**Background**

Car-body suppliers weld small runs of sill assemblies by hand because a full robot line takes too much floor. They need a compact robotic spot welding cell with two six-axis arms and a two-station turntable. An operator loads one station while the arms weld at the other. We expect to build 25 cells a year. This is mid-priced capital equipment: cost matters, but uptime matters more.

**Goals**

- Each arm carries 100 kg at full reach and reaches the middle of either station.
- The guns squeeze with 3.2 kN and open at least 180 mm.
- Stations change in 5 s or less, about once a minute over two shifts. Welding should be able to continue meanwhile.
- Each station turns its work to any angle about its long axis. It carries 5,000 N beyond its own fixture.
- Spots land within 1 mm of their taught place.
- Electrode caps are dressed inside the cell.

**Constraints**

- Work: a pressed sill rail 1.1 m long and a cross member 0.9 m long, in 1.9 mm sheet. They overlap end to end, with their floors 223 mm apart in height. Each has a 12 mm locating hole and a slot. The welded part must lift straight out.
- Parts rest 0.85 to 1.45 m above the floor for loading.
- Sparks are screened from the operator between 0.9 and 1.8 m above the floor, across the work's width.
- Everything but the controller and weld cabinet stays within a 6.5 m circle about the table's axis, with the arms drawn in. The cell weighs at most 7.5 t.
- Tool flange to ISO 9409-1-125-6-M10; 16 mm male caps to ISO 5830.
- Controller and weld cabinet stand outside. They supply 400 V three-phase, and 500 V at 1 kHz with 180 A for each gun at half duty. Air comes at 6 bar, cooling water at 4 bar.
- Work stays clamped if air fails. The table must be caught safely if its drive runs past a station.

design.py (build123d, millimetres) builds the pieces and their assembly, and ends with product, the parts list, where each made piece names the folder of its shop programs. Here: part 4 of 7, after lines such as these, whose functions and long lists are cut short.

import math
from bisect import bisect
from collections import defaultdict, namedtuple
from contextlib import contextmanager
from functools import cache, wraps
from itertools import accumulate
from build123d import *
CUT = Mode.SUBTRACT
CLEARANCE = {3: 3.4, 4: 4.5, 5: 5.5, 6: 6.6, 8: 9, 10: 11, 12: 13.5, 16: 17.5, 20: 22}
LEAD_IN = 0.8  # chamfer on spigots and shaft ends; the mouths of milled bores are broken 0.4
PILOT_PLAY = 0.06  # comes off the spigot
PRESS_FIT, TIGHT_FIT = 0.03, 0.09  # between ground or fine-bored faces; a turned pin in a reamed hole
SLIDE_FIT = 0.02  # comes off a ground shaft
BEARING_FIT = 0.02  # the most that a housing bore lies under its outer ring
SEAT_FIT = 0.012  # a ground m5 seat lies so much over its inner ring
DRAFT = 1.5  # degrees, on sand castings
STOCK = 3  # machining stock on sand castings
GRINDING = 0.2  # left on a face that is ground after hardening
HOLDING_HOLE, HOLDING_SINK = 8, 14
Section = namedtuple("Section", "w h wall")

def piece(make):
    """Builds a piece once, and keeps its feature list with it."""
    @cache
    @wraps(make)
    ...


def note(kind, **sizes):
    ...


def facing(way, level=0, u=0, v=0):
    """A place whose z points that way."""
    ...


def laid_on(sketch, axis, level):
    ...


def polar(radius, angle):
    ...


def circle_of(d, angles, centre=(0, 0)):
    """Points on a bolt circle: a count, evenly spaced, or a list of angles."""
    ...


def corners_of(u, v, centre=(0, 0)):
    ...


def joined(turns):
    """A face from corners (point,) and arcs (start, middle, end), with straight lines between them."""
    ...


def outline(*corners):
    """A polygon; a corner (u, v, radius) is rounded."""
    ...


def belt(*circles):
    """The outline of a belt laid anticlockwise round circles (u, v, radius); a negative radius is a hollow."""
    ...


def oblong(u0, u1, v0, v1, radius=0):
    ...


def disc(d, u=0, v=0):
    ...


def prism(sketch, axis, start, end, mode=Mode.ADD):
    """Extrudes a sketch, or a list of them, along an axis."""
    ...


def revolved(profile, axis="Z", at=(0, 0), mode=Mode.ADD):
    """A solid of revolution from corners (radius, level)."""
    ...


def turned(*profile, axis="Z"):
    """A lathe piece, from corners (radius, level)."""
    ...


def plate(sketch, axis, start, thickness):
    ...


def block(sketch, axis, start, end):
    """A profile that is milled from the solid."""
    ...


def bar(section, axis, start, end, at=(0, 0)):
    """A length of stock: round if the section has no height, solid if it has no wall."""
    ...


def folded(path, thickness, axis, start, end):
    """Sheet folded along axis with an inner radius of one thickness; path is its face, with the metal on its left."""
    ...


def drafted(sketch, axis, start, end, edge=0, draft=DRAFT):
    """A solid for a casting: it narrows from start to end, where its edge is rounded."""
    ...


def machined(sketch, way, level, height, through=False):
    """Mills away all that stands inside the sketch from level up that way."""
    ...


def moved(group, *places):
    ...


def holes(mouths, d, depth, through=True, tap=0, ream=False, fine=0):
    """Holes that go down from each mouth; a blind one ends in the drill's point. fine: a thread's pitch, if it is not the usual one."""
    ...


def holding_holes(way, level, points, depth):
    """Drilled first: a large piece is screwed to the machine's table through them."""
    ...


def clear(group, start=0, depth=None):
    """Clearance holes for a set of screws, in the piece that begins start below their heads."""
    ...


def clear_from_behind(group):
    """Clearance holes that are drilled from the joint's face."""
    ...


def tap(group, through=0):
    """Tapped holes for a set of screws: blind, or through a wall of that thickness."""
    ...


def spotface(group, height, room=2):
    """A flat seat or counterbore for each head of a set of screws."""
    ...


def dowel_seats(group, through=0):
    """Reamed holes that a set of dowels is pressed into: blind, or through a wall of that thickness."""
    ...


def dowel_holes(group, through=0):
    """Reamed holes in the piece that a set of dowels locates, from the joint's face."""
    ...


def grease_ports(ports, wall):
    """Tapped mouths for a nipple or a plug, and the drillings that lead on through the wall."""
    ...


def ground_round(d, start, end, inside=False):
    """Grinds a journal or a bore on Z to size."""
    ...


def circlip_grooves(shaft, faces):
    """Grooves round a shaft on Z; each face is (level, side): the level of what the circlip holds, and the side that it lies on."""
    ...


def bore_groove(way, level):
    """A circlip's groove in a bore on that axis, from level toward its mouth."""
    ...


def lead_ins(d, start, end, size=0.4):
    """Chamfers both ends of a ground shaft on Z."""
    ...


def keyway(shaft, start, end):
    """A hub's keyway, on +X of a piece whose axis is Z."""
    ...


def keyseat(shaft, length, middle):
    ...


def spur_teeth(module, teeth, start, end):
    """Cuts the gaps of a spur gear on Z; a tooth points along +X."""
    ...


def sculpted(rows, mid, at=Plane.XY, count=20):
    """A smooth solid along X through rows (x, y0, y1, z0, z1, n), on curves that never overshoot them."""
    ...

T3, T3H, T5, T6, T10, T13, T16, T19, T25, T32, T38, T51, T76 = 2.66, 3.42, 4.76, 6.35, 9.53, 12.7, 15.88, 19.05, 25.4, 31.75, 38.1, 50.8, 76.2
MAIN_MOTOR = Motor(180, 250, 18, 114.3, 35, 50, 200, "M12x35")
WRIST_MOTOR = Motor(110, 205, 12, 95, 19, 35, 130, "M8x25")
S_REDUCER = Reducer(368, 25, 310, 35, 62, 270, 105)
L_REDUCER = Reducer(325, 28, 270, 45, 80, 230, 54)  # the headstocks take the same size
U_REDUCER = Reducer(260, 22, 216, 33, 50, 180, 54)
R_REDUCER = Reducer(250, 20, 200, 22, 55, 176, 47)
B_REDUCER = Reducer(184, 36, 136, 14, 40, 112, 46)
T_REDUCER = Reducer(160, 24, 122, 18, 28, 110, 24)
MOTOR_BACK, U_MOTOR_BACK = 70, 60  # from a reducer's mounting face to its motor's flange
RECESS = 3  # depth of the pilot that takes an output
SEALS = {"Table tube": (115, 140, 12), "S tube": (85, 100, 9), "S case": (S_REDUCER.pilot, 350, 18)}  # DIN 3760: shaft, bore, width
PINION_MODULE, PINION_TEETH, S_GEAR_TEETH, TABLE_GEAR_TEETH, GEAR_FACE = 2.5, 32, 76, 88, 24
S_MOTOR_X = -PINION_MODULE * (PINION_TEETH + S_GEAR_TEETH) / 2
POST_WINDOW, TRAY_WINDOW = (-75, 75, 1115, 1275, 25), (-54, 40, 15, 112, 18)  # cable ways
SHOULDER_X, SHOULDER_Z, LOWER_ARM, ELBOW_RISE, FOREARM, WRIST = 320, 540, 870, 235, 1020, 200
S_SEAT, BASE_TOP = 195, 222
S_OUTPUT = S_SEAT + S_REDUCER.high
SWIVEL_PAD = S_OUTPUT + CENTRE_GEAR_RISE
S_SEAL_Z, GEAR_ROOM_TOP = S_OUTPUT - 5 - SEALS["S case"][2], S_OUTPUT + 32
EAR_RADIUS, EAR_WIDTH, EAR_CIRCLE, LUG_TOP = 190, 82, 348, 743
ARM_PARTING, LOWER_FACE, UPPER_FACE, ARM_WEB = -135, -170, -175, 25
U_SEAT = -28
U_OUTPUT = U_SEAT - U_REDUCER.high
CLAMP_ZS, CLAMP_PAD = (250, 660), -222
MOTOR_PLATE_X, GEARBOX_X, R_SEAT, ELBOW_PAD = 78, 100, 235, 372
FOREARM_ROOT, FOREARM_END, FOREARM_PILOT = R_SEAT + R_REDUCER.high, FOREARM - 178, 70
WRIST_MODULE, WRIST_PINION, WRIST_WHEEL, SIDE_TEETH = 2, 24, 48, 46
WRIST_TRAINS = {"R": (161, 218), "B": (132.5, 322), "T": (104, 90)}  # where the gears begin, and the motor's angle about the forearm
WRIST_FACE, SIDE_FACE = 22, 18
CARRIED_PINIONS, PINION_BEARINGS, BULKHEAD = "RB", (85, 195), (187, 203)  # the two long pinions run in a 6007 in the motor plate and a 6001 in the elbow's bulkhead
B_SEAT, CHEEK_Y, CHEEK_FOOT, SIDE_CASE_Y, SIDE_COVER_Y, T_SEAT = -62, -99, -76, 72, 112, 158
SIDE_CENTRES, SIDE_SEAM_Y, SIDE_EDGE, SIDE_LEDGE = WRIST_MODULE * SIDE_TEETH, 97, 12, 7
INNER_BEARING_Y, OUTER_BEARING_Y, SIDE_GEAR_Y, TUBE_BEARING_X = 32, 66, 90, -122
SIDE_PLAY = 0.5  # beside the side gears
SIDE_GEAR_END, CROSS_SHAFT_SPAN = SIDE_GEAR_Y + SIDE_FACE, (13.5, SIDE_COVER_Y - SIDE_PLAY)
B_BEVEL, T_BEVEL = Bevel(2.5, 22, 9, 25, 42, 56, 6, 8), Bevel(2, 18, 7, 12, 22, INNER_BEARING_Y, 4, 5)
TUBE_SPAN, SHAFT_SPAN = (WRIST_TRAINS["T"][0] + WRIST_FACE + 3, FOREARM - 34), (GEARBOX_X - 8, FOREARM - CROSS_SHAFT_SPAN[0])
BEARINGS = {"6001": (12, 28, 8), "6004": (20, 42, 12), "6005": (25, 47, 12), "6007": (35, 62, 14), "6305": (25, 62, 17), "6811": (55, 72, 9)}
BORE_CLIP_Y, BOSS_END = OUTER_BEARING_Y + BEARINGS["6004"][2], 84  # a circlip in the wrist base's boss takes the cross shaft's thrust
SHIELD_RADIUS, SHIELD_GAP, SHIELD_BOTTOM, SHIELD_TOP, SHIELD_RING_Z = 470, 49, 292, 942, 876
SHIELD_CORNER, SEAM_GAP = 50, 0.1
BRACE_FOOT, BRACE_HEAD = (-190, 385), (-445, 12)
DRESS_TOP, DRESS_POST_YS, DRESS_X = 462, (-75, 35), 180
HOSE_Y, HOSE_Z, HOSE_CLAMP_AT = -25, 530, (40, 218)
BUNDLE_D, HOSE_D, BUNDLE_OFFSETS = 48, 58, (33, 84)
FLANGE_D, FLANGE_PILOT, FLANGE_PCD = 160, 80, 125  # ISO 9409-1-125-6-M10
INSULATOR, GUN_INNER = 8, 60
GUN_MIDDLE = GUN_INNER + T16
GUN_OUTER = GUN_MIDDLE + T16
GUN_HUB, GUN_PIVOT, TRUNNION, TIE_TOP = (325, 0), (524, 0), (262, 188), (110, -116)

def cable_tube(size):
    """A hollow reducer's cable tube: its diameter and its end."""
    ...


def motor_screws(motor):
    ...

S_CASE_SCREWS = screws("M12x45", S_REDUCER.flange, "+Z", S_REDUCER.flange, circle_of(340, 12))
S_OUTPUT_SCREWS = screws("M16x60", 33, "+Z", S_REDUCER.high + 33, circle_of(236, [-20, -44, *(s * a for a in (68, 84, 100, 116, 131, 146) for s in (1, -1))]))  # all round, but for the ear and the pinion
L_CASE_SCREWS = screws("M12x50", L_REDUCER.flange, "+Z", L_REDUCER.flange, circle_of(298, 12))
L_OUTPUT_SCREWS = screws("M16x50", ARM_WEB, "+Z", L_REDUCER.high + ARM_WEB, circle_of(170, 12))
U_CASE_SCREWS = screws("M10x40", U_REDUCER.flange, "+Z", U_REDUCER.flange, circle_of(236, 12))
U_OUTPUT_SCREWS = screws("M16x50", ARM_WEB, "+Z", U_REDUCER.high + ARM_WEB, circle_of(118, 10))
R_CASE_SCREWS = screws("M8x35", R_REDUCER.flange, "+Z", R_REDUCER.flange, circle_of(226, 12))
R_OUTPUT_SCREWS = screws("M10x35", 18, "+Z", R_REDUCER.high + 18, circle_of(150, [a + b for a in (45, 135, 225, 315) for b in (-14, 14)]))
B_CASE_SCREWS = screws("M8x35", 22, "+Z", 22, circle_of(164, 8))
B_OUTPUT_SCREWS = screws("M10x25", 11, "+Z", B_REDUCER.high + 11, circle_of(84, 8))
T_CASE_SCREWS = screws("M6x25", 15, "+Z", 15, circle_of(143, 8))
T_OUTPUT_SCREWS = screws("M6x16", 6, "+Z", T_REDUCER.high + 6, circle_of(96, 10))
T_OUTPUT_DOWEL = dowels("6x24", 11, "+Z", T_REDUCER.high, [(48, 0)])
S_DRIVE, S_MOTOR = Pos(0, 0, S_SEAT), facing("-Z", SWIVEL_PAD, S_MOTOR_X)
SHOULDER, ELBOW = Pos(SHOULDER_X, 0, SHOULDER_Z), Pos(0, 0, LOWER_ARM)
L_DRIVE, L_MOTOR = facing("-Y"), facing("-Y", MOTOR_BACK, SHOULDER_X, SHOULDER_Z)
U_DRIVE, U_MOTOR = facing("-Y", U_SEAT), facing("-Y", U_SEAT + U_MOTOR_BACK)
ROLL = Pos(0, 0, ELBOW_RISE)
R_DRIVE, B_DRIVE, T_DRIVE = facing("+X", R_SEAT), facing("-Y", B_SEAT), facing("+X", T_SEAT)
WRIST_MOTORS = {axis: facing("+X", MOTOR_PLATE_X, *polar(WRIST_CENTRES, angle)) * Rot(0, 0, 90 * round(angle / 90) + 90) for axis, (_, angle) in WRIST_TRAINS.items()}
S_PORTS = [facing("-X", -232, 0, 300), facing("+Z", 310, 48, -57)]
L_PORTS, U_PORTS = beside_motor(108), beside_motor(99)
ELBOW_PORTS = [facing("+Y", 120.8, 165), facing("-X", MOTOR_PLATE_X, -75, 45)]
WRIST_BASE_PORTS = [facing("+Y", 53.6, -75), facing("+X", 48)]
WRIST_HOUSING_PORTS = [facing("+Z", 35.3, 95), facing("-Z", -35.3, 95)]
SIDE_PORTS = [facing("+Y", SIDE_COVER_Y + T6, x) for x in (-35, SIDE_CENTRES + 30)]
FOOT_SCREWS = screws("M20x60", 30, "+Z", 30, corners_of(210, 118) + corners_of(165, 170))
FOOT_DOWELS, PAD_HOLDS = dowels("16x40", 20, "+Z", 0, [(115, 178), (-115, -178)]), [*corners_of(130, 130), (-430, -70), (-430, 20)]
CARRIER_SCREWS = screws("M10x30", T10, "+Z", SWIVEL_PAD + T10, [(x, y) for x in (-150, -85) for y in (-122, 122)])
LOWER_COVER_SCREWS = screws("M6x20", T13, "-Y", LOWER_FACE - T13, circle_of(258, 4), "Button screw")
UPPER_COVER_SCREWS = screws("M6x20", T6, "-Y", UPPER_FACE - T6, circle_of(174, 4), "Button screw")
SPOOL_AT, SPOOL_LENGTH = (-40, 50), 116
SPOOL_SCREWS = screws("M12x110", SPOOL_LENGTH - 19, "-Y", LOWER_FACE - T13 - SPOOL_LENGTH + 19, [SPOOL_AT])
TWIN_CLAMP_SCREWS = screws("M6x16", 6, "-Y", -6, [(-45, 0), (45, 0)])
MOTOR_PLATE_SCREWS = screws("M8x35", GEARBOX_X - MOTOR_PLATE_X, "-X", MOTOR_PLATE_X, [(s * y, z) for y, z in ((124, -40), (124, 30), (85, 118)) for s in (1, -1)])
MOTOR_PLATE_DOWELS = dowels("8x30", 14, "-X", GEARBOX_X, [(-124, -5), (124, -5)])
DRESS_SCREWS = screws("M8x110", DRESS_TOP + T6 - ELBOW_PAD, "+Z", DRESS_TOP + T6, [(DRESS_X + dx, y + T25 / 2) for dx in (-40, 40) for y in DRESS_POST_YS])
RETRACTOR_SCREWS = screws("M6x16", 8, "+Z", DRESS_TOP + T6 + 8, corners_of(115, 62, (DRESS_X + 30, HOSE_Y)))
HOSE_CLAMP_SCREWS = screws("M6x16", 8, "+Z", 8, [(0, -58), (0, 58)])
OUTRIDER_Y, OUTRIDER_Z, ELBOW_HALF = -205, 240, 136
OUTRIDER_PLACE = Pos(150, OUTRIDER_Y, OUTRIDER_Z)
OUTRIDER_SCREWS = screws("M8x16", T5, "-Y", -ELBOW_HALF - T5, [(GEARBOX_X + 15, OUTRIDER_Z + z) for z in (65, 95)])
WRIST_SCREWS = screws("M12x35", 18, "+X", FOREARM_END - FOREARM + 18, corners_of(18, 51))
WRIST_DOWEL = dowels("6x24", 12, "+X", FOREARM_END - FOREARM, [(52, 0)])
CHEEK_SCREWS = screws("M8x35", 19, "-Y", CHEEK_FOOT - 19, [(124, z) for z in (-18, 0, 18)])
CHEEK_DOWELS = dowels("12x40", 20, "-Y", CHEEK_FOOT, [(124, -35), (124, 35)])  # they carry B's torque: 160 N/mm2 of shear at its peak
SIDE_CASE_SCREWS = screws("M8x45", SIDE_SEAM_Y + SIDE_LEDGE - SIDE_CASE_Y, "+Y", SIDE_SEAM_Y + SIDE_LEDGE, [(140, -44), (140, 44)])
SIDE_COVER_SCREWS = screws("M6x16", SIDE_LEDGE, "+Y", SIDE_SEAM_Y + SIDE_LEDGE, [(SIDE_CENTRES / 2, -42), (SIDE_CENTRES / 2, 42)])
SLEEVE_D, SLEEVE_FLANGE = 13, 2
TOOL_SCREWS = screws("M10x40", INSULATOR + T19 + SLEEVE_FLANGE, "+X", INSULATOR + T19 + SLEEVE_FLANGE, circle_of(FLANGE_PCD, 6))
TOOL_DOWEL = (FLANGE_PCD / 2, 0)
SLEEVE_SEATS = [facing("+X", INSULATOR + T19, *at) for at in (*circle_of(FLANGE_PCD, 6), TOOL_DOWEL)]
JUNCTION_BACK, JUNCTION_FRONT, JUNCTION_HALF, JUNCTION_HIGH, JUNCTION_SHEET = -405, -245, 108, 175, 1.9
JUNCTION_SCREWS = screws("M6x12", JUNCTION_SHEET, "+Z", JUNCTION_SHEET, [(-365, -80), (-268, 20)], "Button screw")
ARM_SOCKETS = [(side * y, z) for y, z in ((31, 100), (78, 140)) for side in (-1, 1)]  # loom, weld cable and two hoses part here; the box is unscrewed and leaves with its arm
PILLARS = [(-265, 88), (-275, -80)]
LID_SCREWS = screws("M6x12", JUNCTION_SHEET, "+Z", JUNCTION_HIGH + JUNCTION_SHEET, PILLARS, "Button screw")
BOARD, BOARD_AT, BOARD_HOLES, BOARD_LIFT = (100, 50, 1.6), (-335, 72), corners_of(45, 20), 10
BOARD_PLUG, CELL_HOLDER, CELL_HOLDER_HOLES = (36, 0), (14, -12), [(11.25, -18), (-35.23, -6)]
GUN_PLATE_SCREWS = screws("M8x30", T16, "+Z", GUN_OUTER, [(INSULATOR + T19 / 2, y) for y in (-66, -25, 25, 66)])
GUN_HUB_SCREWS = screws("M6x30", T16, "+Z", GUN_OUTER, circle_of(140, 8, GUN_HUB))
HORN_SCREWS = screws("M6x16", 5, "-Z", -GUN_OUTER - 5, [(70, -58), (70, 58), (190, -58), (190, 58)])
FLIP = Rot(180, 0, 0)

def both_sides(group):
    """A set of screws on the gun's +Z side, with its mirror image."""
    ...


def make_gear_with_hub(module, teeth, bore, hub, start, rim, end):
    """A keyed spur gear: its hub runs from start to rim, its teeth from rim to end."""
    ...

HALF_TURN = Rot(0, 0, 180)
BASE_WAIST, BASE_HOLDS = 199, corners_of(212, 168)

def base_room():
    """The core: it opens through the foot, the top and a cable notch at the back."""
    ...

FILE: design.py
@cache
def base_body():
    with BuildPart() as body:
        add(drafted(oblong(-240, 240, -197, 197, 25), "Z", -STOCK, 30 + STOCK, 4))
        revolved([(0, -STOCK), (BASE_WAIST + 2, -STOCK), (BASE_WAIST - 2, BASE_TOP, 3), (0, BASE_TOP)])
        add(drafted(oblong(-242, -150, -75, 75, 20), "Z", -STOCK, 135, 10))
    return body.part


@cache
def base_notch():
    return drafted(oblong(-300, -120, -56, 56, 8), "Z", -STOCK, 115, 20)


@piece
def make_arm_base():
    with BuildPart() as part:
        add(base_body())
        add([base_room(), base_notch()], mode=CUT)
        machined(oblong(-260, 260, -215, 215), "-Z", 0, 10)
        machined(disc(S_REDUCER.d + 2), "+Z", S_SEAT, 40)
        machined(disc(S_REDUCER.pilot), "+Z", 150, 50)
        spotface(FOOT_SCREWS, 8)
        clear(FOOT_SCREWS)
        dowel_holes(FOOT_DOWELS, 30 + STOCK)
        tap(moved(S_CASE_SCREWS, S_DRIVE))
        holes([facing("-Z", -STOCK, *p) for p in BASE_HOLDS], HOLDING_SINK, 9, through=False)
        holding_holes("+Z", 30 + STOCK, BASE_HOLDS, 27)
    return part.part


SKIRT_BOTTOM = BASE_TOP + 4


@cache
def swivel_body():
    ear = belt((SHOULDER_X, SHOULDER_Z, EAR_RADIUS), (-12, 300, 26), (172, 280, 16), (262, 300, -55))
    pocket = belt((66, 344, 14), (165, 336, 14), (196, 385, 12), (SHOULDER_X, SHOULDER_Z, -172), (128, 520, 12), (66, 408, 14))
    with BuildPart() as body:
        revolved([(0, SKIRT_BOTTOM - 4), (180, SKIRT_BOTTOM - 4), (201, SKIRT_BOTTOM - 2), (201, 290, 10), (150, 303, 30), (0, 316)])
        add(drafted(ear, "Y", 0, EAR_WIDTH, 9))
        add(drafted(ear, "Y", 0, -STOCK))
        add(drafted(oblong(SHOULDER_X - 38, SHOULDER_X + 38, SHOULDER_Z + EAR_RADIUS - 25, LUG_TOP, 8), "Y", 0, EAR_WIDTH - 8, 5))  # lifting lug
        add([drafted(oblong(-232, -40, 262, SWIVEL_PAD + 5, 10), "Y", 0, s * 146, 8, 1) for s in (1, -1)])
        add(drafted(pocket, "Y", EAR_WIDTH + 1, 22, 6), mode=CUT)
        add(drafted(disc(300, SHOULDER_X, SHOULDER_Z), "Y", EAR_WIDTH + 1, MOTOR_BACK + STOCK, 5), mode=CUT)
    return body.part

@cache
def swivel_rooms():
    """Two cores: the gear case under the disc, and the seat of the shoulder's reducer."""
    gear, seal = PINION_MODULE * (S_GEAR_TEETH + 2) / 2 + 5, SEALS["S case"][1] / 2 - STOCK
    with BuildPart() as under:
        revolved([(0, S_OUTPUT - 10), (MAIN_MOTOR.pilot / 2 - 4, S_OUTPUT - 10), (MAIN_MOTOR.pilot / 2 - 4, 380), (0, 384)], "Z", (S_MOTOR_X, 0))
        prism(disc(440) - disc(2 * seal - 2), "Z", S_SEAL_Z, S_OUTPUT - 1, CUT)  # the pinion's pocket opens only inside the seal
        revolved([(0, 155), (176, 170), (180, SKIRT_BOTTOM - 6), (180, S_SEAL_Z - STOCK), (seal, S_SEAL_Z - STOCK), (seal, S_OUTPUT - 7),
                  (gear, S_OUTPUT - 7), (gear, GEAR_ROOM_TOP, 4), (36, GEAR_ROOM_TOP), (36, 410), (0, 413)])
    with BuildPart() as shoulder:
        revolved([(0, -50), (L_REDUCER.pilot / 2 - STOCK - 1.5, -50), (L_REDUCER.pilot / 2 - STOCK, 0), (L_REDUCER.pilot / 2 - STOCK, L_REDUCER.back - 1), (MAIN_MOTOR.pilot / 2 - STOCK, L_REDUCER.back - 1),
                  (MAIN_MOTOR.pilot / 2 - STOCK, MOTOR_BACK + STOCK), (MAIN_MOTOR.pilot / 2 - STOCK - 1.5, 125), (0, 125)], "Y", (SHOULDER_X, SHOULDER_Z))
    return under.part, shoulder.part


@piece
def make_swivel_body():
    with BuildPart() as part:
        add(swivel_body())
        add(list(swivel_rooms()), mode=CUT)
        machined(disc(420), "-Z", SKIRT_BOTTOM, 10)
        machined(disc(S_REDUCER.d - 4), "-Z", S_SEAL_Z, 10)
        machined(disc(SEALS["S case"][1]), "-Z", S_SEAL_Z + SEALS["S case"][2], 25)
        machined(disc(S_REDUCER.pilot + 10), "-Z", S_OUTPUT - RECESS, 10)
        machined(disc(S_REDUCER.out), "-Z", S_OUTPUT, 12)
        machined(disc(SEALS["S tube"][1]), "-Z", GEAR_ROOM_TOP + SEALS["S tube"][2], 12)
        machined(disc(cable_tube(S_REDUCER)[0] + 3), "-Z", S_SEAT + cable_tube(S_REDUCER)[1] + 1, 5)
        machined(oblong(-245, -42, -160, 160), "+Z", SWIVEL_PAD, 12)
        machined(disc(MAIN_MOTOR.pilot, S_MOTOR_X), "+Z", SWIVEL_PAD - 10, 12)
        spotface(moved(S_OUTPUT_SCREWS, S_DRIVE), 45)
        machined(disc(L_REDUCER.d + 2, SHOULDER_X, SHOULDER_Z), "-Y", 0, 10)
        machined(disc(L_REDUCER.pilot, SHOULDER_X, SHOULDER_Z), "-Y", L_REDUCER.back + 2, 50)
        machined(disc(MAIN_MOTOR.pilot, SHOULDER_X, SHOULDER_Z), "-Y", MOTOR_BACK + STOCK, 35, through=True)
        machined(disc(250, SHOULDER_X, SHOULDER_Z), "+Y", MOTOR_BACK, 10)
        clear_from_behind(moved(S_OUTPUT_SCREWS, S_DRIVE))
        tap(moved(motor_screws(MAIN_MOTOR), S_MOTOR))
        tap(CARRIER_SCREWS)
        tap(moved(L_CASE_SCREWS, SHOULDER * L_DRIVE))
        tap(moved(motor_screws(MAIN_MOTOR), L_MOTOR), MOTOR_BACK - L_REDUCER.back - 2)
        grease_ports(S_PORTS[:1], 45)
        grease_ports(S_PORTS[1:], 22)
        grease_ports([L_MOTOR * port for port in L_PORTS], MOTOR_BACK - L_REDUCER.back - 2)
        holes([Pos(SHOULDER_X, EAR_WIDTH / 2 - 4, LUG_TOP)], 20, 35, False, tap=20)  # takes an eye bolt while the arm is lifted
        holding_holes("+Z", 294, circle_of(382, (-40, 50, -97, 97)), 72)
        holding_holes("+Y", 22, [(80, 352), (165, 350)], 22 + STOCK)
        holding_holes("+Y", EAR_WIDTH, circle_of(EAR_CIRCLE, (-50, 30, 110), (SHOULDER_X, SHOULDER_Z)), EAR_WIDTH + STOCK)
        holes([facing("-Y", -STOCK, *p) for p in circle_of(EAR_CIRCLE, (-82, -66, -34, -18, -2, 14), (SHOULDER_X, SHOULDER_Z))], 8, 16, False, tap=8)  # seats for a stop that shortens L's range
    return part.part


# Rows along the lower arm: distance, back, front, outer side, inner side, fullness
LOWER_ARM_ROWS = [(70, -142, 142, -162, -60, 4), (150, -126, 126, -168, -62, 4.5), (225, -110, 110, -212, -68, 5.5), (310, -102, 102, -218, -72, 6),
                  (500, -92, 92, -217, -76, 6), (690, -86, 86, -214, -80, 6), (770, -86, 86, -173, -82, 5), (820, -85, 85, -168, -84, 4.5)]
LOWER_ARM_ROOM = [(60, -80, 80, -150, -112, 3), (160, -84, 84, -154, -108, 3.5), (235, -94, 94, -197, -88, 5.5), (310, -89, 89, -205, -85, 7),
                  (500, -79, 79, -204, -89, 7), (680, -72, 72, -200, -93, 6.5), (760, -60, 60, -161, -104, 4), (850, -50, 50, -155, -110, 3)]
ALONG_LOWER_ARM = Plane((0, 0, 0), x_dir=(0, 0, 1), z_dir=(0, 1, 0))
HUB_INNER = -35


@cache
def lower_arm_body():
    with BuildPart() as body:
        add(sculpted(LOWER_ARM_ROWS, ARM_PARTING, ALONG_LOWER_ARM))
        revolved([(0, LOWER_FACE - STOCK), (184, LOWER_FACE - STOCK, 18), (187, ARM_PARTING), (183, HUB_INNER, 4), (0, HUB_INNER)], "Y")
        revolved([(0, UPPER_FACE - STOCK), (114, UPPER_FACE - STOCK, 12), (116, ARM_PARTING), (114, U_OUTPUT + RECESS + STOCK, 3), (0, U_OUTPUT + RECESS + STOCK)], "Y", (0, LOWER_ARM))
        add([drafted(oblong(-62, 62, z - 28, z + 28, 12), "Y", -205, CLAMP_PAD - STOCK, 3, 8) for z in CLAMP_ZS])
        for pad, ends in ((Rot(0, 0, 20) * oblong(160, 194, -36, 36, 6), (-156, -105)), (oblong(60, 96, 700, 750, 6), (-165, -105))):  # pads for a stop and a dress clamp
            add([drafted(pad, "Y", ARM_PARTING, end, 3) for end in ends])
        floor = -L_REDUCER.high + RECESS + STOCK
        revolved([(0, floor), (166, floor, 4), (168, HUB_INNER + 1), (0, HUB_INNER + 1)], "Y", mode=CUT)
        add([drafted(disc(110), "Y", floor + 1, -L_REDUCER.high - 8, 3, 15), drafted(disc(80, 0, LOWER_ARM), "Y", U_OUTPUT + 7, U_OUTPUT - 8, 3, 15)], mode=CUT)
    return body.part


@cache
def lower_arm_room():
    lower, upper = -L_REDUCER.high - ARM_WEB - STOCK, U_OUTPUT - ARM_WEB - STOCK
    with BuildPart() as room:
        add(sculpted(LOWER_ARM_ROOM, ARM_PARTING, ALONG_LOWER_ARM))
        revolved([(0, -230), (110, -230), (113, LOWER_FACE - STOCK), (113, -153, 4), (165, -153, 12), (165, lower, 12), (0, lower)], "Y")
        revolved([(0, -230), (72, -230), (75, UPPER_FACE - STOCK), (75, -157, 4), (98, -157, 10), (98, upper, 10), (0, upper)], "Y", (0, LOWER_ARM))
    return room.part


@piece
def make_lower_arm():
    with BuildPart() as part:
        add(lower_arm_body())
        add(lower_arm_room(), mode=CUT)
        machined(disc(292), "-Y", LOWER_FACE, 10)
        machined(disc(196, 0, LOWER_ARM), "-Y", UPPER_FACE, 10)
        for z in CLAMP_ZS:
            machined(oblong(-75, 75, z - 40, z + 40), "-Y", CLAMP_PAD, 10)
        machined(disc(200) - disc(140), "-Y", -L_REDUCER.high - ARM_WEB, 6)
        machined(disc(145, 0, LOWER_ARM) - disc(90, 0, LOWER_ARM), "-Y", U_OUTPUT - ARM_WEB, 6)
        clear_from_behind(moved(L_OUTPUT_SCREWS, L_DRIVE))
        clear_from_behind(moved(U_OUTPUT_SCREWS, ELBOW * U_DRIVE))
        machined(disc(L_REDUCER.pilot + 10), "+Y", -L_REDUCER.high + RECESS, 10)
        machined(disc(L_REDUCER.out), "+Y", -L_REDUCER.high, 10)
        machined(disc(240, 0, LOWER_ARM), "+Y", U_OUTPUT + RECESS, 10)
        machined(disc(U_REDUCER.out, 0, LOWER_ARM), "+Y", U_OUTPUT, 10)
        tap(LOWER_COVER_SCREWS, 17)
        tap(moved(UPPER_COVER_SCREWS, ELBOW), 18)
        tap(moved(TWIN_CLAMP_SCREWS, *[Pos(0, CLAMP_PAD, z) for z in CLAMP_ZS]))
        holding_holes("+Y", -L_REDUCER.high - 8, [(-30, 0), (30, 0)], ARM_WEB)
        holding_holes("+Y", U_OUTPUT - 8, [(-18, LOWER_ARM), (18, LOWER_ARM)], ARM_WEB)
    return part.part


@cache
def elbow_body():
    seat = U_SEAT - STOCK
    with BuildPart() as body:
        revolved([(0, seat), (131, seat, 2), (132, 0), (129, 112, 8), (0, 112)], "Y")
        revolved([(0, GEARBOX_X + 5), (118, GEARBOX_X + 8), (122, R_SEAT - 32, 4), (133, R_SEAT - 30, 4), (133, R_SEAT + 1.6), (96, R_SEAT + 5.5), (0, R_SEAT + 5.5)], "X", (0, ELBOW_RISE))
        for end in (ELBOW_HALF, -ELBOW_HALF):
            add(drafted(oblong(GEARBOX_X - 5, GEARBOX_X + 30, ELBOW_RISE - 85, ELBOW_RISE + 136, 4), "Y", 0, end - 2 * (end < 0), 6, 1))
            add(drafted(oblong(GEARBOX_X + 10, R_SEAT - 5, ELBOW_RISE + 95, ELBOW_PAD + 4.5, 6), "Y", 0, 0.62 * end, 4, 1))
        neck = outline((60, -40, 20), (132, -10, 20), (R_SEAT - 12, 135, 10), (R_SEAT - 12, 175, 10), (GEARBOX_X + 4, 175, 10), (GEARBOX_X + 4, 112, 8), (60, 90, 10))
        add([drafted(neck, "Y", 0, 100, 8), drafted(neck, "Y", 0, U_SEAT + 2, 4)])
        add(drafted(outline((132, 45, 8), (182, 118, 8), (118, 100, 8)), "Y", 101, 0, 4), mode=CUT)
        revolved([(0, U_SEAT + U_MOTOR_BACK + STOCK), (119, U_SEAT + U_MOTOR_BACK + STOCK, 2), (121, 113), (0, 113)], "Y", mode=CUT)
    return body.part


@cache
def elbow_rooms():
    pilot, floor = U_REDUCER.pilot / 2 - STOCK, U_SEAT + U_REDUCER.back - 1
    with BuildPart() as joint:
        revolved([(0, -80), (pilot - 1.5, -80), (pilot, U_SEAT), (pilot, floor), (MAIN_MOTOR.pilot / 2 - STOCK, floor), (MAIN_MOTOR.pilot / 2 - STOCK, U_SEAT + U_MOTOR_BACK + STOCK),
                  (MAIN_MOTOR.pilot / 2 - STOCK - 1.5, 85), (0, 85)], "Y")
    with BuildPart() as gearbox:
        revolved([(0, 40), (103, 43), (103, BULKHEAD[0], 3), (53, BULKHEAD[0], 2), (53, BULKHEAD[1] + STOCK, 2), (R_REDUCER.pilot / 2 - STOCK, BULKHEAD[1] + STOCK, 2),
                  (R_REDUCER.pilot / 2 - STOCK, R_SEAT + 55), (0, R_SEAT + 58)], "X", (0, ELBOW_RISE))
        prism(outline((-90, 120), (90, 120), (90, ELBOW_RISE - 72), (0, ELBOW_RISE - 75), (-90, ELBOW_RISE - 72)), "X", 30, GEARBOX_X + 18, CUT)  # leaves a lip for the motor plate
    return joint.part, gearbox.part


@piece
def make_elbow():
    with BuildPart() as part:
        add(elbow_body())
        add(list(elbow_rooms()), mode=CUT)
        machined(oblong(GEARBOX_X - 20, GEARBOX_X + 45, ELBOW_RISE - 120, ELBOW_RISE + 150), "-Y", -ELBOW_HALF, 10)
        machined(disc(U_REDUCER.d + 6), "-Y", U_SEAT, 10)
        machined(disc(U_REDUCER.pilot), "-Y", U_SEAT + U_REDUCER.back + 2, 50)
        machined(disc(MAIN_MOTOR.pilot), "-Y", U_SEAT + U_MOTOR_BACK + STOCK, 35, through=True)
        machined(disc(233), "+Y", U_SEAT + U_MOTOR_BACK, 10)
        machined(disc(280, 0, ELBOW_RISE), "+X", R_SEAT, 10)
        machined(disc(R_REDUCER.pilot, 0, ELBOW_RISE), "+X", BULKHEAD[1], 34)
        for axis in CARRIED_PINIONS:
            _, y, z = (ROLL * WRIST_MOTORS[axis]).position
            machined(disc(BEARINGS["6001"][1] - BEARING_FIT, y, z), "+X", PINION_BEARINGS[1], 10)
            machined(disc(22, y, z), "+X", BULKHEAD[0], 10, through=True)
        machined(oblong(-150, 150, ELBOW_RISE - 88, ELBOW_RISE + 150), "-X", GEARBOX_X, 10)
        machined(oblong(GEARBOX_X - 10, R_SEAT + 10, -150, 150), "+Z", ELBOW_PAD, 10)
        tap(moved(U_CASE_SCREWS, U_DRIVE))
        tap(moved(motor_screws(MAIN_MOTOR), U_MOTOR), U_MOTOR_BACK - U_REDUCER.back - 2)
        tap(moved(R_CASE_SCREWS, ROLL * R_DRIVE))
        tap(moved(MOTOR_PLATE_SCREWS, ROLL))
        dowel_seats(moved(MOTOR_PLATE_DOWELS, ROLL))
        grease_ports([U_MOTOR * port for port in U_PORTS], U_MOTOR_BACK - U_REDUCER.back - 2)
        grease_ports([ROLL * ELBOW_PORTS[0]], 19)
        tap(DRESS_SCREWS)
        tap(OUTRIDER_SCREWS)
    return part.part


FOREARM_NECK = [(120, 54, 53, 30), (250, 55, 54, 28), (400, 50, 50, 26), (470, 49, 51, 26), (530, 50, 58, 40)]  # from the root: half width, half height, corner
FOREARM_FLARE, FOREARM_SCOOP = ((87, 62), (48, 290)), (21, 28, 63, 50, 265)  # the scoops round the screws: start, side, floor there, floor at their end, end


def forearm_section(x, half, high, corner):
    top = half - 0.05 * high
    return laid_on(outline((half, 0), (top, high, corner), (-top, high, corner), (-half, 0), (-top, -high, corner), (top, -high, corner)), "X", FOREARM_ROOT + x)


def forearm_scoop(y, z):
    """A facet in the quarter of the flare that y and z point to; its walls lean for draft."""
    start, side, near, far, end = FOREARM_SCOOP
    def section(x, floor, side):
        reach = floor * math.sqrt(2) - side
        corners = [(side, reach), (reach, side), (100, side), (100, 100), (side - 0.08 * (100 - reach), 100)]
        return Wire.make_polygon([(FOREARM_ROOT + x - 0.03 * (v - side), y * u, z * v) for u, v in corners])
    return Solid.make_loft([section(start, near, side), section(end, far, side - 12)], ruled=True)


@cache
def forearm_body():
    root, end, ((wide, shoulder), (slim, waist)) = FOREARM_ROOT, FOREARM_END, FOREARM_FLARE
    with BuildPart() as body:
        revolved([(0, root - 10), (19, root - 10), (wide, root - 1.5), (wide, root + shoulder, 120), (slim, root + waist), (0, root + waist)], "X")
        add([forearm_scoop(y, z) for y, z in corners_of(1, 1)], mode=CUT)
        loft([forearm_section(*row) for row in FOREARM_NECK], ruled=True)
        revolved([(0, end - 95), (44, end - 95), (65, end - 36, 30), (65, end + 2), (28, end + 9), (0, end + 9)], "X")
        for side in (1, -1):  # pads for a user's brackets
            add(drafted(oblong(root + 255, root + 405, -27, 27, 8), "Z", 45 * side, 57 * side, 2, 5))
    return body.part


@cache
def forearm_room():
    root, end = FOREARM_ROOT, FOREARM_END
    with BuildPart() as room:
        revolved([(0, root - 60), (19, root - 59), (19, root + 16), (53, root + 30, 10), (44, root + 230), (40, end - 80, 10), (28, end - 40), (28, end + 60), (0, end + 61)], "X")
    return room.part


@piece
def make_forearm():
    root, end = FOREARM_ROOT, FOREARM_END
    spigot = disc(FOREARM_PILOT - PILOT_PLAY)
    with BuildPart() as part:
        add(forearm_body())
        add(forearm_room(), mode=CUT)
        for way, face, out in (("-X", root, -5), ("+X", end, 5)):
            machined(disc(190), way, face + out, 10)
            machined(disc(190) - spigot, way, face, 10)
        machined(disc(BEARINGS["6005"][1] - BEARING_FIT), "-X", root + 7, 20)
        seat = root + R_OUTPUT_SCREWS.grip + 6
        for way in ("+Y", "+Z", "-Y", "-Z"):  # seats for the screw heads, milled from the sides
            for side in (1, -1):
                machined(belt((seat, 30 * side, 6), (seat, 66 * side, 6)), way, -55 if way[0] == "-" else 55, 35)
        clear_from_behind(moved(R_OUTPUT_SCREWS, R_DRIVE))
        tap(moved(WRIST_SCREWS, Pos(FOREARM, 0, 0)))
        dowel_seats(moved(WRIST_DOWEL, Pos(FOREARM, 0, 0)))
    return part.part


WRIST_FLANGE = FOREARM_END - FOREARM
WRIST_NECK = [(WRIST_FLANGE + 12, -58, 58, -41, 41, 3.2), (-120, -56, 56, -41, 41, 3.5), (-60, -52, 52, -39, 39, 4), (-10, -48, 48, -39, 39, 4)]


@cache
def wrist_base_body():
    with BuildPart() as body:
        revolved([(0, WRIST_FLANGE - 5), (25, WRIST_FLANGE - 5), (65, WRIST_FLANGE - 1.5), (65, WRIST_FLANGE + 19, 1), (0, WRIST_FLANGE + 26)], "X")
        add(sculpted(WRIST_NECK, 0, count=8))
        add([drafted(oblong(-40, 48, -45, 50, 14), "Z", 0, z, 12) for z in (42, -42)])  # the gear room's square front
        revolved([(0, B_SEAT - 5), (60, B_SEAT - 5), (B_REDUCER.d / 2, B_SEAT - 1.5), (B_REDUCER.d / 2, -36, 6), (46, -30, 5), (43, SIDE_CASE_Y + 1), (31, SIDE_CASE_Y + 2), (30.4, BOSS_END + 2), (0, BOSS_END + 5)], "Y")
    return body.part


@cache
def wrist_base_room():
    with BuildPart() as room:
        revolved([(0, WRIST_FLANGE - 50), (27, WRIST_FLANGE - 49), (27, -101), (32, -96, 3), (32, 0), (0, 0)], "X")
        revolved([(0, -115), (B_REDUCER.pilot / 2 - STOCK, -113), (B_REDUCER.pilot / 2 - STOCK, B_SEAT + 13), (33, B_SEAT + 13), (33, 24, 6), (17, 24), (17, 125), (0, 126)], "Y")
    return room.part


@piece
def make_wrist_base():
    with BuildPart() as part:
        add(wrist_base_body())
        add(wrist_base_room(), mode=CUT)
        machined(disc(140), "-X", WRIST_FLANGE, 10)
        machined(disc(FOREARM_PILOT), "-X", WRIST_FLANGE + 6, 10)
        machined(disc(BEARINGS["6305"][1] - BEARING_FIT), "-X", TUBE_BEARING_X + BEARINGS["6305"][2], 80)
        machined(disc(60), "-X", -99, 10)
        machined(disc(B_REDUCER.d + 10), "-Y", B_SEAT, 10)
        machined(disc(B_REDUCER.pilot), "-Y", B_SEAT + B_REDUCER.back + 2, 20)
        machined(disc(100), "+Y", BOSS_END, 10)
        machined(disc(100) - disc(BEARINGS["6811"][0]), "+Y", SIDE_CASE_Y - 1, 15)
        machined(disc(BEARINGS["6004"][1] - BEARING_FIT), "+Y", INNER_BEARING_Y, 60)
        machined(disc(40), "+Y", 20, 15)
        bore_groove("+Y", BORE_CLIP_Y)
        seat = WRIST_FLANGE + WRIST_SCREWS.grip + 6
        for way, floor in (("+Z", 41.5), ("-Z", -41.5)):  # seats for the screw heads, milled from the sides
            machined(belt((seat, -52, 6), (seat, 52, 6)), way, floor, 30)
        clear_from_behind(WRIST_SCREWS)
        dowel_holes(WRIST_DOWEL)
        grease_ports(WRIST_BASE_PORTS[:1], 23)
        grease_ports(WRIST_BASE_PORTS[1:], 17)
        tap(moved(B_CASE_SCREWS, B_DRIVE))
    return part.part


@cache
def wrist_housing_body():
    """A round collar, drawn out to the cheek on one side and to the side case on the other."""
    top, low = T_SEAT + STOCK, 116
    with BuildPart() as body:
        revolved([(0, top), (82, top), (80.5, low, 22), (36, low, 8), (33, SIDE_CENTRES - 32, 26), (0, SIDE_CENTRES - 32)], "X")
        add(drafted(outline((0, -68, 14), (SIDE_CASE_Y + 8, -56, 14), (SIDE_CASE_Y + 8, 56, 14), (0, 68, 14)), "X", top, low + 2, 8, 1))
        add(drafted(outline((CHEEK_FOOT - 9, -50, 14), (-25, -62, 22), (-25, 62, 22), (CHEEK_FOOT - 9, 50, 14)), "X", top, low - 8, 11, 1))
        prism(outline((top, CHEEK_FOOT - 4.5), (low - 8, CHEEK_FOOT - 3), (low - 8, -95), (top, -95)), "Z", -90, 90, CUT)
        add(drafted(oblong(0, SIDE_CASE_Y + 4, -31, 31, 3), "X", low + 4, SIDE_CENTRES - 29, 2, 1))
        prism(outline((top, SIDE_CASE_Y + 5.5), (low, SIDE_CASE_Y + 4.5), (low, 90), (top, 90)), "Z", -90, 90, CUT)
    return body.part


@cache
def wrist_housing_room():
    pilot, floor = T_REDUCER.pilot / 2 - STOCK, T_SEAT - T_REDUCER.back + 1
    with BuildPart() as room:
        revolved([(0, SIDE_CENTRES - 18), (19, SIDE_CENTRES - 18, 4), (20, floor), (pilot, floor, 2), (pilot, T_SEAT + STOCK), (pilot - 2, T_SEAT + 50), (0, T_SEAT + 50)], "X")
    return room.part


@piece
def make_wrist_housing():
    with BuildPart() as part:
        add(wrist_housing_body())
        add(wrist_housing_room(), mode=CUT)
        machined(oblong(-120, 100, -100, 100), "+X", T_SEAT, 10)
        machined(disc(T_REDUCER.pilot), "+X", T_SEAT - T_REDUCER.back - 2, 30)
        machined(disc(46), "+X", SIDE_CENTRES - 21, 80)
        machined(oblong(40, 180, -70, 70), "+Y", SIDE_CASE_Y, 15)
        machined(disc(BEARINGS["6004"][1] - BEARING_FIT, SIDE_CENTRES), "+Y", INNER_BEARING_Y, 50)
        machined(disc(40, SIDE_CENTRES), "+Y", 8, 30)
        machined(oblong(95, 180, -70, 70), "-Y", CHEEK_FOOT, 12)
        tap(moved(T_CASE_SCREWS, T_DRIVE))
        tap(SIDE_CASE_SCREWS)
        tap(CHEEK_SCREWS)
        dowel_seats(CHEEK_DOWELS)
        grease_ports(WRIST_HOUSING_PORTS, 14.5)
    return part.part


CHEEK_TAIL = [(30, -121, -92, -84, 84, 5), (75, -120, -90, -72, 72, 5), (106, -116, -71, -62, 62, 6), (132, -106, -71, -56, 56, 6), (158, -86, -71, -44, 44, 6)]


@cache
def cheek_body():
    """A crowned disc, with a tail that sweeps in to the collar."""
    back, rim, crown, end = CHEEK_Y + STOCK + 3, B_REDUCER.d / 2, CHEEK_Y - 27, T_SEAT - 1
    lean = 100 * math.tan(math.radians(DRAFT))
    with BuildPart() as body:
        revolved([(0, back + 1), (rim, back + 1), (rim - 1, CHEEK_Y - 19, 14), (45, crown - 2), (0, crown - 2)], "Y")
        prism(outline((back, 0), (back - lean, 100), (crown + lean, 100), (crown, 0), (crown + lean, -100), (back - lean, -100)), "X", -100, 100, Mode.INTERSECT)
        add(sculpted(CHEEK_TAIL, 0, count=12))
        prism(outline((end, 0), (end - lean, -100), (end + 5, -100), (end + 5, 100), (end - lean, 100)), "Y", crown, 0, CUT)
    return body.part


@piece
def make_cheek():
    with BuildPart() as part:
        add(cheek_body())
        machined(oblong(70, 175, -90, 90), "+Y", CHEEK_FOOT, 10)
        machined(disc(B_REDUCER.d + 10), "+Y", CHEEK_Y, 35)
        machined(disc(B_REDUCER.out), "+Y", CHEEK_Y - RECESS, 10)
        for group in (moved(B_OUTPUT_SCREWS, B_DRIVE), CHEEK_SCREWS):
            spotface(group, 20)
            clear(group)
        dowel_holes(CHEEK_DOWELS, 38)
        machined(disc(44), "-Y", CHEEK_Y - 24, 5)
    return part.part


# ---------------------------------------------------------------- the rest of the arm
SIDE_ROOM = WRIST_MODULE * (SIDE_TEETH + 2) + 4


def side_case_outline():
    return belt((0, 0, 56), (129, -31, 27), (129, 31, 27))


@piece
def make_side_case():
    with BuildPart() as part:
        block(side_case_outline(), "Y", SIDE_CASE_Y, SIDE_SEAM_Y)
        for x in (0, SIDE_CENTRES):
            machined(disc(SIDE_ROOM, x), "+Y", SIDE_GEAR_Y - SIDE_PLAY, 30)
        machined(disc(BEARINGS["6811"][1] - BEARING_FIT), "-Y", SIDE_CASE_Y + BEARINGS["6811"][2], 10)
        machined(disc(BEARINGS["6004"][1], SIDE_CENTRES), "-Y", OUTER_BEARING_Y + BEARINGS["6004"][2], 10)
        machined(disc(66), "-Y", SIDE_GEAR_Y, 10)
        machined(disc(36, SIDE_CENTRES), "-Y", SIDE_GEAR_Y, 15)
        clear(SIDE_CASE_SCREWS, SIDE_LEDGE)
        tap(SIDE_COVER_SCREWS)
    return part.part


@piece
def make_side_cover():
    top = SIDE_COVER_Y + T6
    with BuildPart() as part:
        block(side_case_outline(), "Y", SIDE_SEAM_Y, top)
        note("rounded", sketch=side_case_outline(), way="+Y", level=top, radius=SIDE_EDGE)
        fillet(part.faces().sort_by(Axis.Y)[-1].edges(), SIDE_EDGE)
        for x in (0, SIDE_CENTRES):
            machined(disc(SIDE_ROOM, x), "-Y", SIDE_COVER_Y, 30)
        for group in (SIDE_CASE_SCREWS, SIDE_COVER_SCREWS):
            spotface(group, top - SIDE_SEAM_Y - SIDE_LEDGE)
            clear(group, depth=SIDE_LEDGE)
        grease_ports(SIDE_PORTS, T6)
    return part.part


@piece
def make_motor_plate():
    with BuildPart() as part:
        block(oblong(-ELBOW_HALF, ELBOW_HALF, -108, 134, 26), "X", MOTOR_PLATE_X, GEARBOX_X)
        machined(disc(BEARINGS["6001"][1] - BEARING_FIT), "+X", SHAFT_SPAN[0], 10)
        machined(disc(22), "+X", SHAFT_SPAN[0] - 3, 5)
        for axis, place in WRIST_MOTORS.items():
            centre = place.position.Y, place.position.Z
            if axis in CARRIED_PINIONS:
                machined(disc(BEARINGS["6007"][1] - BEARING_FIT, *centre), "+X", PINION_BEARINGS[0], 20)
            machined(disc(WRIST_MOTOR.pilot, *centre), "-X", MOTOR_PLATE_X + 4, 5)
            machined(disc(56, *centre), "-X", GEARBOX_X, 20, through=True)
            tap(moved(motor_screws(WRIST_MOTOR), place), GEARBOX_X - MOTOR_PLATE_X)
        clear(MOTOR_PLATE_SCREWS)
        dowel_holes(MOTOR_PLATE_DOWELS, GEARBOX_X - MOTOR_PLATE_X)
        grease_ports(ELBOW_PORTS[1:], GEARBOX_X - MOTOR_PLATE_X)
    return part.part


def make_twist_pinion():
    rim = WRIST_TRAINS["T"][0] - MOTOR_PLATE_X
    return make_gear_with_hub(WRIST_MODULE, WRIST_PINION, WRIST_MOTOR.shaft - PRESS_FIT, 34, 5, rim, rim + WRIST_FACE)


@piece
def make_pinion_shaft(axis):
    """It runs in two bearings of its own; the motor's keyed shaft slides into its end, and gives it torque only."""
    rim, tip, socket = WRIST_TRAINS[axis][0] - MOTOR_PLATE_X, WRIST_MODULE * (WRIST_PINION / 2 + 1), WRIST_MOTOR.stub + 1
    (near_d, _, near_width), (far_d, _, far_width) = BEARINGS["6007"], BEARINGS["6001"]
    start, shoulder, far = 5, PINION_BEARINGS[0] + near_width - MOTOR_PLATE_X, PINION_BEARINGS[1] - MOTOR_PLATE_X - 0.2
    near_r, far_r, end = near_d / 2 + GRINDING, far_d / 2 + GRINDING, far + far_width + 1
    with BuildPart() as part:
        turned((0, start), (near_r - 1, start), (near_r, start + 1), (near_r, shoulder), (20.5, shoulder), (20.5, rim), (tip, rim), (tip, rim + WRIST_FACE),
               (8, rim + WRIST_FACE), (8, far), (far_r, far), (far_r, end - 1), (far_r - 1, end), (0, end))
        holes([facing("-Z", start)], WRIST_MOTOR.shaft - 0.5, socket + 2, False)
        holes([facing("+X", 20.5, 0, socket + 2)], 8, 14)  # the slotting tool runs out in it
        keyway(WRIST_MOTOR.shaft, start, socket + 2)
        spur_teeth(WRIST_MODULE, WRIST_PINION, rim, rim + WRIST_FACE)
        ground_round(WRIST_MOTOR.shaft + 2 * SLIDE_FIT, start, socket, inside=True)
        ground_round(near_d - SLIDE_FIT, start, shoulder)
        ground_round(far_d - SLIDE_FIT, far, end)
    return part.part


def make_wrist_wheel(axis):
    """The R wheel is pressed on at the bench; the others slide onto their keys."""
    return make_gear_with_hub(WRIST_MODULE, WRIST_WHEEL, {"R": 45 - PRESS_FIT, "B": 25, "T": 12}[axis], 0, 0, 0, WRIST_FACE)


def make_side_gear():
    return make_gear_with_hub(WRIST_MODULE, SIDE_TEETH, 12, 0, SIDE_GEAR_Y, SIDE_GEAR_Y, SIDE_GEAR_END)


TUBE_KEYS = (WRIST_TRAINS["B"][0] + WRIST_FACE / 2, TUBE_SPAN[1] - 11)
SHAFT_KEYS = (WRIST_TRAINS["T"][0] + WRIST_FACE / 2, SHAFT_SPAN[1] - 10)
CROSS_KEYS = (23.5, (SIDE_GEAR_Y + SIDE_GEAR_END) / 2)
KEY_LENGTH = {12: 16, 25: 18}
TUBE_BEARING = (FOREARM + TUBE_BEARING_X, FOREARM + TUBE_BEARING_X + BEARINGS["6305"][2])
THRUST_RING = 6.4  # the B wheel runs between two, with 0.2 of end play
SHAFT_CLIPS = [(WRIST_TRAINS["T"][0], -1), (WRIST_TRAINS["T"][0] + WRIST_FACE, 1)]
CROSS_CLIP = (SIDE_GEAR_END, 1)
RETAINER_START = FOREARM_END + 5


def make_mitre_spacer():
    """It sets the depth of the large mitre gear, and leads its thrust into the bearing"""
    return make_sleeve(25.1, 32, FOREARM - B_BEVEL.end - TUBE_BEARING[1])


def make_thrust_ring():
    return make_sleeve(25.1, 34, THRUST_RING)


def make_bearing_retainer():
    """The forearm's spigot holds it against the outer ring of the bend tube's bearing"""
    return make_sleeve(54, BEARINGS["6305"][1] - 0.1, TUBE_BEARING[0] - RETAINER_START - 0.25)


@piece
def make_bend_tube():
    with BuildPart() as part:
        bar(Section(25 - SLIDE_FIT, 0, 5), "Z", *TUBE_SPAN)
        lead_ins(25 - SLIDE_FIT, *TUBE_SPAN)
        holes([Pos(0, 0, TUBE_SPAN[1]), facing("-Z", TUBE_SPAN[0])], 16, 16, through=False, ream=True)
        for middle in TUBE_KEYS:
            keyseat(25, KEY_LENGTH[25], middle)
    return part.part


@piece
def make_twist_shaft():
    with BuildPart() as part:
        bar(Section(12 - SLIDE_FIT, 0, 0), "Z", *SHAFT_SPAN)
        lead_ins(12 - SLIDE_FIT, *SHAFT_SPAN)
        circlip_grooves(12, SHAFT_CLIPS)
        for middle in SHAFT_KEYS:
            keyseat(12, KEY_LENGTH[12], middle)
    return part.part


@piece
def make_cross_shaft():
    (bore, _, width), (start, end) = BEARINGS["6004"], CROSS_SHAFT_SPAN
    seat, journal = 6 + GRINDING, bore / 2 + GRINDING
    steps = [(seat - 0.7, start), (seat, start + 0.7), (seat, INNER_BEARING_Y), (journal - 0.7, INNER_BEARING_Y), (journal, INNER_BEARING_Y + 0.7), (journal, INNER_BEARING_Y + width),
             (12.5, INNER_BEARING_Y + width), (12.5, OUTER_BEARING_Y), (journal, OUTER_BEARING_Y), (journal, OUTER_BEARING_Y + width), (8, OUTER_BEARING_Y + width + 2), (8, SIDE_GEAR_Y),
             (seat, SIDE_GEAR_Y), (seat, end - 0.7), (seat - 0.7, end)]
    with BuildPart() as part:
        turned((0, start), *steps, (0, end))
        circlip_grooves(12, [CROSS_CLIP])
        for middle in CROSS_KEYS:
            keyseat(12, KEY_LENGTH[12], middle)
        ground_round(12 - SLIDE_FIT, start, INNER_BEARING_Y)
        ground_round(bore + SEAT_FIT, INNER_BEARING_Y, INNER_BEARING_Y + width)
        ground_round(bore + SEAT_FIT, OUTER_BEARING_Y, OUTER_BEARING_Y + width + 1)
        ground_round(12 - SLIDE_FIT, SIDE_GEAR_Y, end)
    return part.part

@piece
def make_tool_flange():
    back, face = T_REDUCER.high - RECESS - WRIST + T_SEAT, 0
    rim, pilot = FLANGE_D / 2, FLANGE_PILOT / 2
    with BuildPart() as part:  # ISO 9409-1-125-6-M10: 160 h8 outside, 80 H7 pilot, 10 H7 dowel
        turned((12, back + RECESS), (T_REDUCER.out / 2, back + RECESS), (T_REDUCER.out / 2, back), (rim - 1, back), (rim, back + 1), (rim, -1), (rim - 1, face),
               (pilot + 0.5, face), (pilot, -0.5), (pilot, -8), (12, -8), axis="X")
        holes([facing("+X", face, T_OUTPUT_DOWEL.seats[0].position.X)], T_OUTPUT_DOWEL.d + 0.2, -back - RECESS)  # the pilot centres the flange, the dowel only clocks it
        group = moved(T_OUTPUT_SCREWS, Pos(-WRIST, 0, 0) * T_DRIVE)
        spotface(group, 10)
        clear(group)
        tap(TOOL_SCREWS, -back)
        holes([facing("+X", face, *TOOL_DOWEL)], 10, -back, ream=True)
    return part.part


@piece
def make_arm_cover(lower):
    d, face, thickness = (288, LOWER_FACE, T13) if lower else (192, UPPER_FACE, T6)
    with BuildPart() as part:
        plate(disc(d), "Y", face - thickness, thickness)
        clear(LOWER_COVER_SCREWS if lower else UPPER_COVER_SCREWS)
        if lower:
            tap(SPOOL_SCREWS, thickness)
    return part.part


@piece
def make_spool():
    with BuildPart() as part:
        turned((6.75, 0), (55, 0), (55, SPOOL_LENGTH - 12), (78, SPOOL_LENGTH - 10), (78, SPOOL_LENGTH), (20, SPOOL_LENGTH), (20, SPOOL_SCREWS.grip), (6.75, SPOOL_SCREWS.grip))
    return part.part


SHIELD_SWEEP = 360 - 2 * SHIELD_GAP


@piece
def make_shield():
    edge = polar(SHIELD_RADIUS, SHIELD_GAP)
    with BuildPart() as part:
        note("rolled", thickness=T3, radius=SHIELD_RADIUS, span=(SHIELD_BOTTOM, SHIELD_TOP), sweep=SHIELD_SWEEP, corner=SHIELD_CORNER)
        revolve(Rot(0, 0, SHIELD_GAP) * (Plane.XZ * oblong(SHIELD_RADIUS, SHIELD_RADIUS + T3, SHIELD_BOTTOM, SHIELD_TOP)), Axis.Z, SHIELD_SWEEP)
        corners = [e for e in part.edges().filter_by(GeomType.LINE) if e.length < 2 * T3 and e.center().X > edge[0] - 5]
        fillet(corners, SHIELD_CORNER)
    return part.part


def ring_sector(inner, outer, gap):
    arc = lambda radius, way: tuple(Vector(*polar(radius, a)) for a in (gap, 180, -gap)[::way])
    return joined([arc(outer, 1), arc(inner, -1)])


@piece
def make_shield_ring():
    with BuildPart() as part:
        plate(ring_sector(SHIELD_RADIUS - 28, SHIELD_RADIUS - SEAM_GAP, SHIELD_GAP + 8), "Z", SHIELD_RING_Z, T6)
    return part.part


@piece
def make_shield_lip():
    with BuildPart() as part:
        plate(oblong(SHIELD_RADIUS - 18, SHIELD_RADIUS - SEAM_GAP, SHIELD_BOTTOM + SHIELD_CORNER, SHIELD_TOP - SHIELD_CORNER, 3), "Y", -T5 / 2, T5)
    return part.part


@piece
def make_shield_carrier():
    wings = [outline((-62, s * 100), (-62, s * 150), (-150, s * 425), (-290, s * 340), (-178, s * 150), (-178, s * 100)) for s in (1, -1)]
    with BuildPart() as part:
        plate(ring_sector(SHIELD_RADIUS - 45, SHIELD_RADIUS - SEAM_GAP, 100) + wings, "Z", SWIVEL_PAD, T10)
        clear(CARRIER_SCREWS)
    return part.part


@piece
def make_shield_brace():
    run, low = math.dist(BRACE_FOOT, BRACE_HEAD), SWIVEL_PAD + T10
    with BuildPart() as part:
        plate(outline((0, low), (60, low), (run, SHIELD_RING_Z - 15), (run, SHIELD_RING_Z), (run - 48, SHIELD_RING_Z)), "Y", -T6 / 2, T6)
    return part.part


@piece
def make_dress_post():
    high, middle = DRESS_TOP - ELBOW_PAD, (DRESS_TOP + ELBOW_PAD) / 2
    with BuildPart() as part:
        bar(Section(T25, high, 0), "X", DRESS_X - 53, DRESS_X + 53, (T25 / 2, middle))
        machined(disc(BUNDLE_D + 10, DRESS_X, middle), "+Y", 0, T25, through=True)
        holes([Pos(DRESS_X + dx, T25 / 2, DRESS_TOP) for dx in (-40, 40)], CLEARANCE[8], high)
    return part.part


HOSE_CLAMP_PLACE = Pos(*HOSE_CLAMP_AT, DRESS_TOP + T6) * HALF_TURN


@piece
def make_dress_plate():
    x, y = HOSE_CLAMP_AT
    with BuildPart() as part:
        plate(outline((DRESS_X - 100, -102, 10), (DRESS_X + 160, -102, 10), (DRESS_X + 160, 65, 10), (x + 75, 65, 20), (x + 22, 140, 20), (x + 22, y + 72, 8),
                      (x - 22, y + 72, 8), (x - 22, 110, 20), (DRESS_X - 100, 20, 20)), "Z", DRESS_TOP, T6)
        clear(DRESS_SCREWS, depth=T6)
        for group in (RETRACTOR_SCREWS, moved(HOSE_CLAMP_SCREWS, HOSE_CLAMP_PLACE)):
            tap(group, T6)
    return part.part


@piece
def make_outrider():
    with BuildPart() as part:
        folded([(OUTRIDER_Y + T5, OUTRIDER_Z - 30), (OUTRIDER_Y + T5, OUTRIDER_Z + 35), (-ELBOW_HALF, OUTRIDER_Z + 35), (-ELBOW_HALF, OUTRIDER_Z + 115)], T5, "X", 92, 208)
        clear(OUTRIDER_SCREWS)
        clear(moved(TWIN_CLAMP_SCREWS, OUTRIDER_PLACE), TWIN_CLAMP_SCREWS.grip, T5)
    return part.part


@piece
def make_junction_tray():
    with BuildPart() as part:
        folded([(JUNCTION_BACK + JUNCTION_SHEET, 0), (JUNCTION_FRONT, 0), (JUNCTION_FRONT, JUNCTION_HIGH - 2)], JUNCTION_SHEET, "Y", 1 - JUNCTION_HALF, JUNCTION_HALF - 1)
        prism(oblong(*TRAY_WINDOW), "X", JUNCTION_FRONT - JUNCTION_SHEET, JUNCTION_FRONT, CUT)
        clear(JUNCTION_SCREWS)
        holes([Pos(*p, JUNCTION_SHEET) for p in PILLARS], CLEARANCE[6], JUNCTION_SHEET)
        holes([Pos(BOARD_AT[0] + x, BOARD_AT[1] + y, JUNCTION_SHEET) for x, y in BOARD_HOLES], CLEARANCE[3], JUNCTION_SHEET)
    return part.part


@piece
def make_connector_panel():
    with BuildPart() as part:
        plate(oblong(1 - JUNCTION_HALF, JUNCTION_HALF - 1, 0, JUNCTION_HIGH - 2), "X", JUNCTION_BACK, JUNCTION_SHEET)
        holes([facing("-X", JUNCTION_BACK, *at) for at in ARM_SOCKETS], 40.5, JUNCTION_SHEET)
    return part.part


@piece
def make_junction_lid():
    with BuildPart() as part:
        folded([(-JUNCTION_HALF, 2), (-JUNCTION_HALF, JUNCTION_HIGH), (JUNCTION_HALF, JUNCTION_HIGH), (JUNCTION_HALF, 2)], JUNCTION_SHEET, "X", JUNCTION_BACK, JUNCTION_FRONT)
        clear(LID_SCREWS)
    return part.part


@piece
def make_backup_board():
    with BuildPart() as part:  # keeps the six encoders' turn counts while the controller is off
        prism(oblong(-BOARD[0] / 2, BOARD[0] / 2, -BOARD[1] / 2, BOARD[1] / 2), "Z", 0, BOARD[2])
        prism([disc(3.2, *p) for p in BOARD_HOLES] + [disc(2.64, *p) for p in CELL_HOLDER_HOLES], "Z", 0, BOARD[2], CUT)
    return part.part


# ---------------------------------------------------------------- gun
@piece
def make_insulator():
    spigot = (FLANGE_PILOT - PILOT_PLAY) / 2
    with BuildPart() as part:
        turned((15, -5), (spigot - LEAD_IN, -5), (spigot, LEAD_IN - 5), (spigot, 0), (FLANGE_D / 2, 0), (FLANGE_D / 2, INSULATOR), (15, INSULATOR), axis="X")
        clear(TOOL_SCREWS, T19 + SLEEVE_FLANGE)
        holes([facing("+X", INSULATOR, *TOOL_DOWEL)], 10.3, INSULATOR)
    return part.part


@piece
def make_gun_adapter():
    with BuildPart() as part:
        plate(oblong(-88, 200, -GUN_MIDDLE, GUN_MIDDLE, 3) - oblong(95, 175, -45, 45, 15), "X", INSULATOR, T19)
        holes(SLEEVE_SEATS, SLEEVE_D, T19, ream=True)
        tap(both_sides(GUN_PLATE_SCREWS))
    return part.part


GUN_HUB_D = 104


@piece
def make_gun_side(horn):
    """The plate on +Z; turned over, the same outline serves the other side."""
    with BuildPart() as part:
        plate(belt((*GUN_HUB, 86), (INSULATOR + 3, 83, 3), (INSULATOR + 3, -83, 3)) - oblong(62, 185, -22, 22, 8) - disc(GUN_HUB_D + 1, *GUN_HUB), "Z", GUN_MIDDLE, T16)
        clear(GUN_PLATE_SCREWS)
        clear(GUN_HUB_SCREWS)
        holes([Pos(x, y, GUN_OUTER) for x in (100, 160, 220) for y in (-42, 42)], 6.6, T16)  # for cable ties
        if horn:
            tap(moved(HORN_SCREWS, FLIP), T16)
    return part.part
